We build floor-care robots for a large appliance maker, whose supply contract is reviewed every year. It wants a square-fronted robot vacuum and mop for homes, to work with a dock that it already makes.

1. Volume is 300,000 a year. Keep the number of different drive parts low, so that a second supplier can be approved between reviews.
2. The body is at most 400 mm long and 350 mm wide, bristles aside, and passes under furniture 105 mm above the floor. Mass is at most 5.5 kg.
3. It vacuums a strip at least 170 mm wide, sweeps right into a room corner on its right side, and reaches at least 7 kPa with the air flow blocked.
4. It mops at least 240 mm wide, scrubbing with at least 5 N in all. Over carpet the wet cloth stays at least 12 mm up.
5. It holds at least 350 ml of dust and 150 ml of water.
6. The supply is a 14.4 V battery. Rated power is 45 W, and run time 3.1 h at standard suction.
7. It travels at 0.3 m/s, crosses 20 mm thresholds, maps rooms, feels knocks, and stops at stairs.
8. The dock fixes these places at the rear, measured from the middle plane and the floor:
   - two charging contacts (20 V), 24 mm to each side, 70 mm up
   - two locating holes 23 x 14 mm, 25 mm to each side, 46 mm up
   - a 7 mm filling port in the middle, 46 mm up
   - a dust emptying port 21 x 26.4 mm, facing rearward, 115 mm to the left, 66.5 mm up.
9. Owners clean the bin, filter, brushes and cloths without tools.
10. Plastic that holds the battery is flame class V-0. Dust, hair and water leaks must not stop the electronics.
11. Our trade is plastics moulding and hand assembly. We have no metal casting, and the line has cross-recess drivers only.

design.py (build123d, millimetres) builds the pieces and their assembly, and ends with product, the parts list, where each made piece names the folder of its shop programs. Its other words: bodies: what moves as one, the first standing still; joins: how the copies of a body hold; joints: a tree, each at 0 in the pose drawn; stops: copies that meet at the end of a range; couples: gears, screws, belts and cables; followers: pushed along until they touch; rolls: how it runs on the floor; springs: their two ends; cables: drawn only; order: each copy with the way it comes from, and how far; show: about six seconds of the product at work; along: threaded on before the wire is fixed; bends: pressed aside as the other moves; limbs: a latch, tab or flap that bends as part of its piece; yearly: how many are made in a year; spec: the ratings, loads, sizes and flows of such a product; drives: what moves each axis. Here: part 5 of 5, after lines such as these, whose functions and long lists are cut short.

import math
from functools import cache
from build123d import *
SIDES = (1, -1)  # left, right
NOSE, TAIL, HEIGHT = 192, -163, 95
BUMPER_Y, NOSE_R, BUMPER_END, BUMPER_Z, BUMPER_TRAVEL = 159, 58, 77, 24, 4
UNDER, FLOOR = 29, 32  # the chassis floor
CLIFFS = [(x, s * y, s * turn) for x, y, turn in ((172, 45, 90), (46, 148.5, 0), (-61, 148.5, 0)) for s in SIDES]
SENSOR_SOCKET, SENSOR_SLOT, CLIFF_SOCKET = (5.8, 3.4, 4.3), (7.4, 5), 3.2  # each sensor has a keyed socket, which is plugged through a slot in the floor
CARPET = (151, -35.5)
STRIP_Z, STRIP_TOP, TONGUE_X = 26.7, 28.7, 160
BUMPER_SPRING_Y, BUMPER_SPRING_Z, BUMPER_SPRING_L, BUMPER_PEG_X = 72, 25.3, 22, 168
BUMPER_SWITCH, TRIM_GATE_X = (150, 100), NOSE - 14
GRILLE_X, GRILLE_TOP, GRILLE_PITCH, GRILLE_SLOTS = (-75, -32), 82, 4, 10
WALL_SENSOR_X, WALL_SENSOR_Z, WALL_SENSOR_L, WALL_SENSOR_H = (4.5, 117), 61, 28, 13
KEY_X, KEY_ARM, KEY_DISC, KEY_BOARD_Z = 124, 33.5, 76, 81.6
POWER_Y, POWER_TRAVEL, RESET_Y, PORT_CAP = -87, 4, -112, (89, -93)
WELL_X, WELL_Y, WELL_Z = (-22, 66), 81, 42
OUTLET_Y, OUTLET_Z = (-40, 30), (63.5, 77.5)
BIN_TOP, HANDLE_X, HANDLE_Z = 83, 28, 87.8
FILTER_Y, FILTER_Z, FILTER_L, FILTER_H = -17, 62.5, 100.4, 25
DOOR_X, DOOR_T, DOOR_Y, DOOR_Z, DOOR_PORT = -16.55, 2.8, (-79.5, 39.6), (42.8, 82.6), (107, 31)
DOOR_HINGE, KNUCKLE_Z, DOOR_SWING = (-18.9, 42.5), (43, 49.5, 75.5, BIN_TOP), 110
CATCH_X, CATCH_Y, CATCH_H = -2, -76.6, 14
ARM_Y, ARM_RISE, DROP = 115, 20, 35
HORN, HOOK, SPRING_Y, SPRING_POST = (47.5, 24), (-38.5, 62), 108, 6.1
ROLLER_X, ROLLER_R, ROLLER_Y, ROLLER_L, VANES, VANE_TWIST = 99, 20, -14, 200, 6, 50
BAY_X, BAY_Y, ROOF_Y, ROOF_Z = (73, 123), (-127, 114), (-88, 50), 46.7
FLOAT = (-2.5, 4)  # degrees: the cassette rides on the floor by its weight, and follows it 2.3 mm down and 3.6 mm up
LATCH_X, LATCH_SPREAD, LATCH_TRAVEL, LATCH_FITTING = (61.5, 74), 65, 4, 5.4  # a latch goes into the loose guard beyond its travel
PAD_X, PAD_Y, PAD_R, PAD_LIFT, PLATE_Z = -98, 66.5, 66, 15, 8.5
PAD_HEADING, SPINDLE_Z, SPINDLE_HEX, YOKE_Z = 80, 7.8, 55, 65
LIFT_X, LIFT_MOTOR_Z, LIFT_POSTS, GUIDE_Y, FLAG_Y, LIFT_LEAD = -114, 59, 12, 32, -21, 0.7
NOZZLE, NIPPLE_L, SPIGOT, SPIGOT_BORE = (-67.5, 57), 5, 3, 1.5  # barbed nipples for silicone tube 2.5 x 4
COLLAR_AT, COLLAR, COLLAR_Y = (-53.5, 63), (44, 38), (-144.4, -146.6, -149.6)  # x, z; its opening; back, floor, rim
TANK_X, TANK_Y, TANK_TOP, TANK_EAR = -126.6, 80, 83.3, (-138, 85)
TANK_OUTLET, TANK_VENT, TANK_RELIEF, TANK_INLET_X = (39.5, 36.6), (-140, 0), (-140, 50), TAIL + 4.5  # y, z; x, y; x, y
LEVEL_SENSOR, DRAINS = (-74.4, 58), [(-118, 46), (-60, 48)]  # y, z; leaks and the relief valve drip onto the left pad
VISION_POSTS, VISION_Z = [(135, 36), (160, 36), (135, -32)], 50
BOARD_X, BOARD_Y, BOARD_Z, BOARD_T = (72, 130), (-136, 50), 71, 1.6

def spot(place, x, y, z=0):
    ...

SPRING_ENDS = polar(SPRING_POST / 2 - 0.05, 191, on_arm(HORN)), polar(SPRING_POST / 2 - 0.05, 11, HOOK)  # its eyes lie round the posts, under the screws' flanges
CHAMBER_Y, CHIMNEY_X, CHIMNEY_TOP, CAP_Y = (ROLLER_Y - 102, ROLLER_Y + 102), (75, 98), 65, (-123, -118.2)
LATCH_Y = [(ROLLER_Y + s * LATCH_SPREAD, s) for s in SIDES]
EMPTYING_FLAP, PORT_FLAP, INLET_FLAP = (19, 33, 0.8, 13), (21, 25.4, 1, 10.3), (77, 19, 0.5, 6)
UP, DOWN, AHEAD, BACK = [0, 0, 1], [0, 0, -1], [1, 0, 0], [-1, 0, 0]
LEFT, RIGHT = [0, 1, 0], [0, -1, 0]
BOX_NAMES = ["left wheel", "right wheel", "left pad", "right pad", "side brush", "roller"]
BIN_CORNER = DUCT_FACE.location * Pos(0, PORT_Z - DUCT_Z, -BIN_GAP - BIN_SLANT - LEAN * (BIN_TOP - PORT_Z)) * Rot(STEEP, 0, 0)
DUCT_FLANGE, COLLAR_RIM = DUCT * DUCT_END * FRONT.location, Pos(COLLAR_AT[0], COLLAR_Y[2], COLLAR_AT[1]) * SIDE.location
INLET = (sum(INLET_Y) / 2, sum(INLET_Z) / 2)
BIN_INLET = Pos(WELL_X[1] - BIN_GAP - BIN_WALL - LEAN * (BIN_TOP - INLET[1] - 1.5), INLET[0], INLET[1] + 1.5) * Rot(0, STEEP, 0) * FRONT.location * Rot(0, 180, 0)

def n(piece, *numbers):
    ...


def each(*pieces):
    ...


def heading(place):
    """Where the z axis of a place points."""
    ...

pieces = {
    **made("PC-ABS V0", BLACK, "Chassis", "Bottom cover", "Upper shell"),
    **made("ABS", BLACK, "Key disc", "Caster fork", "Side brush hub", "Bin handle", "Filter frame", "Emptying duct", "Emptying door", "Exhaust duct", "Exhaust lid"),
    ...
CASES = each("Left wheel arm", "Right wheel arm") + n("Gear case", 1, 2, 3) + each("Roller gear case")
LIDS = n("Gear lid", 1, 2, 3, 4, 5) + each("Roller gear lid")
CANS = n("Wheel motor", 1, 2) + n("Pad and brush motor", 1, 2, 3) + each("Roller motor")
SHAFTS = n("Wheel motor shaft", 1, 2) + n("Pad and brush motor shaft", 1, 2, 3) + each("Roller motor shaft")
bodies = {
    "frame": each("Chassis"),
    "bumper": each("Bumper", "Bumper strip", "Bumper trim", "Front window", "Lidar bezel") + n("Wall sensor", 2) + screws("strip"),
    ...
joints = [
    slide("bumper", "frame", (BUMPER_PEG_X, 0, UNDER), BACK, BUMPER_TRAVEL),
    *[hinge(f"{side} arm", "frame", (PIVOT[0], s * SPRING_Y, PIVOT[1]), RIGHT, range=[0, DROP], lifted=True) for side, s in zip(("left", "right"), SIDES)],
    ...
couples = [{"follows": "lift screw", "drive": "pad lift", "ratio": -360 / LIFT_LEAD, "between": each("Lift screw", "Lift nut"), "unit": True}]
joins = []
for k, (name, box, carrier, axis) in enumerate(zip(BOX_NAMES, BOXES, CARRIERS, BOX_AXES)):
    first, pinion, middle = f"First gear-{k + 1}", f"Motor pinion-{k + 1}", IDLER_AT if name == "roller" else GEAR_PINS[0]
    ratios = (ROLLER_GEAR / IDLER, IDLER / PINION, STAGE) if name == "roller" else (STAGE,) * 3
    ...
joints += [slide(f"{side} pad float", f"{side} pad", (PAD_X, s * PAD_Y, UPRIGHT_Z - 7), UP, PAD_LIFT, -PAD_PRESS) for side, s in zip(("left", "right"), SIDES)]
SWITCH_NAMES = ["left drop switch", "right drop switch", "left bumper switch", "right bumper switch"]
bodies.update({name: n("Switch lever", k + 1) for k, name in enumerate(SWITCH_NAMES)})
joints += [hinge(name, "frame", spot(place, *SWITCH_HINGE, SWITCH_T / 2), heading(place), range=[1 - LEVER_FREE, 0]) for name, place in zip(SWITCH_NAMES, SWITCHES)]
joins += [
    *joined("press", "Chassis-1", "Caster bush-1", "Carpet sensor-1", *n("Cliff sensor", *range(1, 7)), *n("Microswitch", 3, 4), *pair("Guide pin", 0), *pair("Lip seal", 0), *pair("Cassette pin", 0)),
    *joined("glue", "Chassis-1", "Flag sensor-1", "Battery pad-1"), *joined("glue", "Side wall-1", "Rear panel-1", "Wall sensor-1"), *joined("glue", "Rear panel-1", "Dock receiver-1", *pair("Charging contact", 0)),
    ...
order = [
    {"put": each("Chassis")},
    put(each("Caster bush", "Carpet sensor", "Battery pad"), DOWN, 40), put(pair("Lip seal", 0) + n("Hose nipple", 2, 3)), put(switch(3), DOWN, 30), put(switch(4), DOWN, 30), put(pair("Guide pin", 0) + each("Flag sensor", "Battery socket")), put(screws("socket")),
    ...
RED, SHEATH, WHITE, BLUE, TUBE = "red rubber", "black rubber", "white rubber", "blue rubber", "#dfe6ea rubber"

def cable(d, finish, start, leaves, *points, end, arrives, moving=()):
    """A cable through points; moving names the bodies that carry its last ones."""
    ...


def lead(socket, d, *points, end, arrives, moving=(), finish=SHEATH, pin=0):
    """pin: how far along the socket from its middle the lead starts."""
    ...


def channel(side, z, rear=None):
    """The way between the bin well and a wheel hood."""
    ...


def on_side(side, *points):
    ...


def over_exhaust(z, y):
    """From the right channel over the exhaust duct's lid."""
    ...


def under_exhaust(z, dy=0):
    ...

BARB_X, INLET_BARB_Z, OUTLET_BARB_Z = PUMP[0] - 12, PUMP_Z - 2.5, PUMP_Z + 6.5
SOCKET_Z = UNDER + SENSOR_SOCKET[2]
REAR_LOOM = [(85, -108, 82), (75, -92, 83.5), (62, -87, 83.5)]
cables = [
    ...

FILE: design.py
    # Dock receiver, tank level and the lift's flag
    lead("rear sensors", 1.4, *REAR_LOOM, *over_exhaust(84, -87), (-104, -94, 81), (-136, -95, 78), (-149, -86, 77), (-154, -62, 77), (-157.3, -25, 77), end=(-158, -7, 77), arrives=LEFT, finish=WHITE),
    lead("rear sensors", 1.2, *REAR_LOOM, *over_exhaust(80, -89.5), (-96, -89, 74), (-111, -83, 60), (-117, -75, 56), end=(TANK_X + 2.2, LEVEL_SENSOR[0], 56), arrives=BACK, finish=WHITE),
    lead("rear sensors", 1.4, *REAR_LOOM[:2], (60, -86, 78), (20, -86, 60), *under_exhaust(43, 1), (-55, -47, 34.5), (-84, -24, 34), (-100, -21, 34), end=(LIFT_X + 6.2, FLAG_Y, 34), arrives=BACK, finish=WHITE),
    # The flanks' cliff and wall sensors
    *[lead(f"{side} sensors", 1.2, *first, *channel(s, z + 18, z)[1:], *on_side(s, (-49.5, 96, z - 3), *last), end=(x + CLIFF_SOCKET, s * y, SOCKET_Z), arrives=DOWN, finish=WHITE)
      for side, s, first in (("left", 1, [(73, 8, 81), (71, 56, 78), (71.5, 80, 73)]), ("right", -1, [(85, -99, 81), (76, -90, 71)]))
      for (x, y, _), z, last in ((CLIFFS[4], 46.5, [(-49, 122, 40), (-49, 141, 39), (-55, 147.5, 38.4)]), (CLIFFS[2], 48, [(-48.5, 122, 41), (-48, 143, 37.5), (-34, 147, 37.5), (5, 145, 43), (41, 148, 39.5)]))],
    lead("right sensors", 1.2, (82, -124, 81), (75, -139, 82), (64, -146.5, 81), (38, -149.5, 79), (24, -149, 66), end=(WALL_SENSOR_X[0] + 10.2, -148.8, WALL_SENSOR_Z), arrives=BACK, finish=WHITE),
    lead("right sensors", 1.2, (95, -118, 82), (112, -127, 82), (128, -133, 78), (138, -141, 68), (135, -148, 62), end=(WALL_SENSOR_X[1] + 10.2, -149.2, WALL_SENSOR_Z), arrives=BACK, moving=["bumper"] * 2, finish=WHITE),
    # Front cliff sensors, bumper switches and carpet sensor
    *[lead("front sensors", 1.2, (128, -42, 79), (132, -43, 72), (132, -43, 59), *points, end=end, arrives=DOWN, finish=WHITE) for points, end in (
        ([(142, -41, 42), (150, -36, 36)], (*CARPET, 24 + SENSOR_SOCKET[2])),
        ([(146, -42, 41), (166, -47, 39)], (CLIFFS[1][0], CLIFFS[1][1] - CLIFF_SOCKET, SOCKET_Z)),
        ([(130, -26, 40), (132, 12, 36), (150, 44, 38), (167, 48, 39)], (CLIFFS[0][0], CLIFFS[0][1] + CLIFF_SOCKET, SOCKET_Z)),
        ([(129, -26, 42), (129, 20, 38), (130, 64, 35), (130.5, 76, 32.9), (133, 87, 32.8), (139.6, 98, 32.8)], (141, BUMPER_SWITCH[1], UNDER - 2)),
        ([(131, -50, 52.5), (127, -70, 56), (120, -94, 50), (120.5, -102, 37), (126, -101, 33.2), (138.6, -100, 33.2)], (141, -BUMPER_SWITCH[1], UNDER - 2)))],
    # Vision module
    lead("vision", 2.2, (127, 42, 82), (135, 45, 78), (142, 45, 64), end=(144, 38, VISION_Z + BOARD_T), arrives=(0, -0.5, -1)),
    cable(2, SHEATH, (141, 88, 62), RIGHT, (150, 68, 62), (151, 48, 60), end=(151, 38, VISION_Z + BOARD_T), arrives=(0, -0.5, -1)),
    cable(0.4, "#c98a2c plastic", (168, -20, 60), BACK, (165, -20, 57), end=(163, -20, VISION_Z + BOARD_T), arrives=DOWN),
    # The key board's lead lies in a loop over the camera, so that it is plugged in with the upper shell held beside the robot
    cable(1.6, WHITE, (KEY_X, -30, KEY_BOARD_Z - 1.5), RIGHT, (131, -37, 80.4), (150, -41, 79), (171, -36, 78), (179, -18, 77), (179, 30, 77), (172.5, 38, 75), (166, 30, 73), (166, -18, 72), (160, -31, 68), (151, -33, 61),
          end=(148, -32, VISION_Z + BOARD_T), arrives=DOWN),
    cable(4, TUBE, (TANK_X + 6, *TANK_OUTLET), AHEAD, (-102, 38, 36), (-82, 40, 36), (-69, 48, 37.5), end=(BARB_X, 52, INLET_BARB_Z), arrives=AHEAD),
    cable(4, TUBE, (BARB_X, 57, OUTLET_BARB_Z), BACK, (-64.1, 57, 44.4), end=(*NOZZLE, FLOOR + NIPPLE_L), arrives=DOWN),
    cable(4, TUBE, (BARB_X, 52, OUTLET_BARB_Z), BACK, (-68, 46, 45.5), (-79, 28, 42), (-90, 6, 42), (-90, -16, 43), (-84, -32, 43.4), (-76.5, -43.5, 46.6), (-70, -53.3, 44.8), end=(NOZZLE[0], -NOZZLE[1], FLOOR + NIPPLE_L), arrives=DOWN),
]


def flap_limb(name, place, size, swing):
    width, height, thickness, line = size
    return {"name": name, "of": f"{name.capitalize()}-1", "box": [[-width / 2 - 1, -height / 2 - 1, -0.1], [width / 2 + 1, line, thickness + 0.1]],
            "at": list(spot(place, 0, line, thickness / 2)), "axis": heading(place * Rot(0, -90, 0)), "range": [0, swing]}


SIDE_NAMES = list(enumerate(zip(("left", "right"), SIDES)))
product = {
    "name": "Square robot vacuum and mop",
    "yearly": 300000,
    "pieces": pieces, "bodies": bodies, "joins": joins, "joints": joints, "couples": couples, "order": order, "cables": cables,
    "stops": [
        *[{"joint": "bumper", "at": at, "between": each("Bumper strip", "Chassis")} for at in (0, BUMPER_TRAVEL)],
        *[{"joint": f"{side} arm", "at": at, "between": [part, f"{side.title()} wheel hood-1"]} for k, (side, s) in SIDE_NAMES for at, part in ((0, LIDS[k]), (DROP, CASES[k]))],
        *[{"joint": "cassette", "at": at, "between": each("Cassette", "Chassis")} for at in FLOAT],
        *[{"joint": f"{side} latch", "at": at, "between": [f"{side.title()} latch-1", part]} for k, (side, s) in SIDE_NAMES for at, part in ((0, "Guard-1"), (LATCH_TRAVEL, f"Latch keeper-{k + 1}"))],
        *[{"joint": "power switch", "at": at, "between": each("Power switch lever", "Power switch")} for at in (0, POWER_TRAVEL)],
        {"joint": "bin", "at": 0, "between": each("Dust bin", "Upper shell")}, *[{"joint": "bin handle", "at": at, "between": each("Bin handle", "Bin cover")} for at in (0, 90)],
        *[{"joint": "bin door", "at": at, "between": each("Bin door", "Dust bin")} for at in (0, DOOR_SWING)],
    ],
    "followers": [{"joint": f"{side} pad float", "between": [f"E-clip-{k + 1}", "Lift yoke-1"], "toward": -1} for k, (side, s) in SIDE_NAMES]
    + [{"joint": name, "between": [f"Switch lever-{k + 1}", finger], "toward": 1} for k, (name, finger) in enumerate(zip(SWITCH_NAMES, LIDS[:2] + 2 * each("Bumper strip")))],
    "springs": [entry for k, (side, s) in SIDE_NAMES for entry in (
        {"copy": f"Wheel spring-{k + 1}", "from": ["frame", [SPRING_ENDS[1][0], s * SPRING_Y, SPRING_ENDS[1][1]]], "to": [f"{side} arm", [SPRING_ENDS[0][0], s * SPRING_Y, SPRING_ENDS[0][1]]]},
        {"copy": f"Bumper spring-{k + 1}", "from": ["frame", [TONGUE_X - BUMPER_SPRING_L, s * BUMPER_SPRING_Y, BUMPER_SPRING_Z]], "to": ["bumper", [TONGUE_X, s * BUMPER_SPRING_Y, BUMPER_SPRING_Z]]},
        {"copy": f"Pad spring-{k + 1}", "from": [f"{side} pad float", [PAD_X, s * PAD_Y, SPINDLE_HEX + 0.8]], "to": ["pad lift", [PAD_X, s * PAD_Y, YOKE_Z - 0.8]]},
        {"copy": f"Latch spring-{k + 1}", "from": [f"{side} latch", [67.7, LATCH_Y[k][0] - s * 3.95, 10.5]], "to": ["cassette", [67.7, LATCH_Y[k][0] - s * 17.95, 10.5]]})],
    "bends": [[tuft, other] for tuft in n("Bristle tuft", 1, 2, 3) for other in each("Roller sleeve", "Guard", "Guard lip")] + [each("Suction cuff", "Upper shell")],
    # The fan's suction opens the inlet flap, the dock's the other two
    "limbs": [flap_limb("inlet flap", BIN_INLET, INLET_FLAP, 70), flap_limb("emptying flap", BIN_CORNER, EMPTYING_FLAP, 40) | {"with": each("Emptying door")}, flap_limb("port flap", DUCT_FLANGE, PORT_FLAP, 40),
              {"name": "door catch", "of": "Bin door-1", "box": [[DOOR_X + 0.5, DOOR_Y[0] - 1, FILTER_Z - 8], [CATCH_X + 8, CATCH_Y + 0.5, FILTER_Z + 8]], "at": [DOOR_X + 0.5, DOOR_Y[0] + 0.8, FILTER_Z], "axis": DOWN, "range": [0, 5]}],
    "drives": [
        *[{"joint": BOX_NAMES[k], "by": [CANS[k], SHAFTS[k]], "rated": rated, "peak": peak, "speed": 6 * rpm}
          for k, (rated, peak, rpm) in enumerate([(0.35, 0.9, 85)] * 2 + [(0.3, 0.9, 135)] * 2 + [(0.06, 0.3, 140), (0.07, 0.16, 1150)])],
        {"joint": "pad lift", "by": each("Lift motor", "Lift screw"), "rated": 12, "peak": 30, "speed": 10},
        {"joint": "fan", "by": each("Fan motor", "Fan motor shaft"), "rated": 0.012, "peak": 0.015, "speed": 6 * 35000},
        {"joint": "lidar scan", "by": each("Lidar", "Lidar mirror"), "rated": 0.001, "peak": 0.002, "speed": 1800},
    ],
    "rolls": {"along": AHEAD, "wheels": [["left wheel", "Tyre-1"], ["right wheel", "Tyre-2"], ["caster roller", "Caster roller-1"]]},
    "show": [
        {"move": {"roll": 260, "roller": 1080, "side brush": 540, "left pad": -450, "right pad": 450, "fan": 2160, "lidar scan": 720}, "seconds": 2.5, "steady": True},
        {"move": {"bumper": BUMPER_TRAVEL}, "seconds": 0.3},
        {"move": {"bumper": 0, "roll": 160, "pad lift": PAD_LIFT, "lidar scan": 1080}, "seconds": 1.2},
        {"move": {"roll": 280, "pad lift": 0, "roller": 1800, "side brush": 900, "left pad": -720, "right pad": 720, "fan": 3600, "lidar scan": 1620}, "seconds": 2, "steady": True},
    ],
    "spec": {"size": [None, None, HEIGHT], "grams": 5000, "volts": 14.4, "watts": 45, "run_hours": 3.1,
             "flows": [{"of": "air", "in": [sum(CHIMNEY_X) / 2, ROLLER_Y, ROOF_Z], "out": [HANDLE_X, *INLET], "open": {"inlet flap": 70}, "bore": 10},
                       {"of": "air", "in": [WELL_X[0], sum(OUTLET_Y) / 2, sum(OUTLET_Z) / 2], "out": [GRILLE_X[0] + 5, COLLAR_Y[2], COLLAR_AT[1]], "bore": 3}]},
}
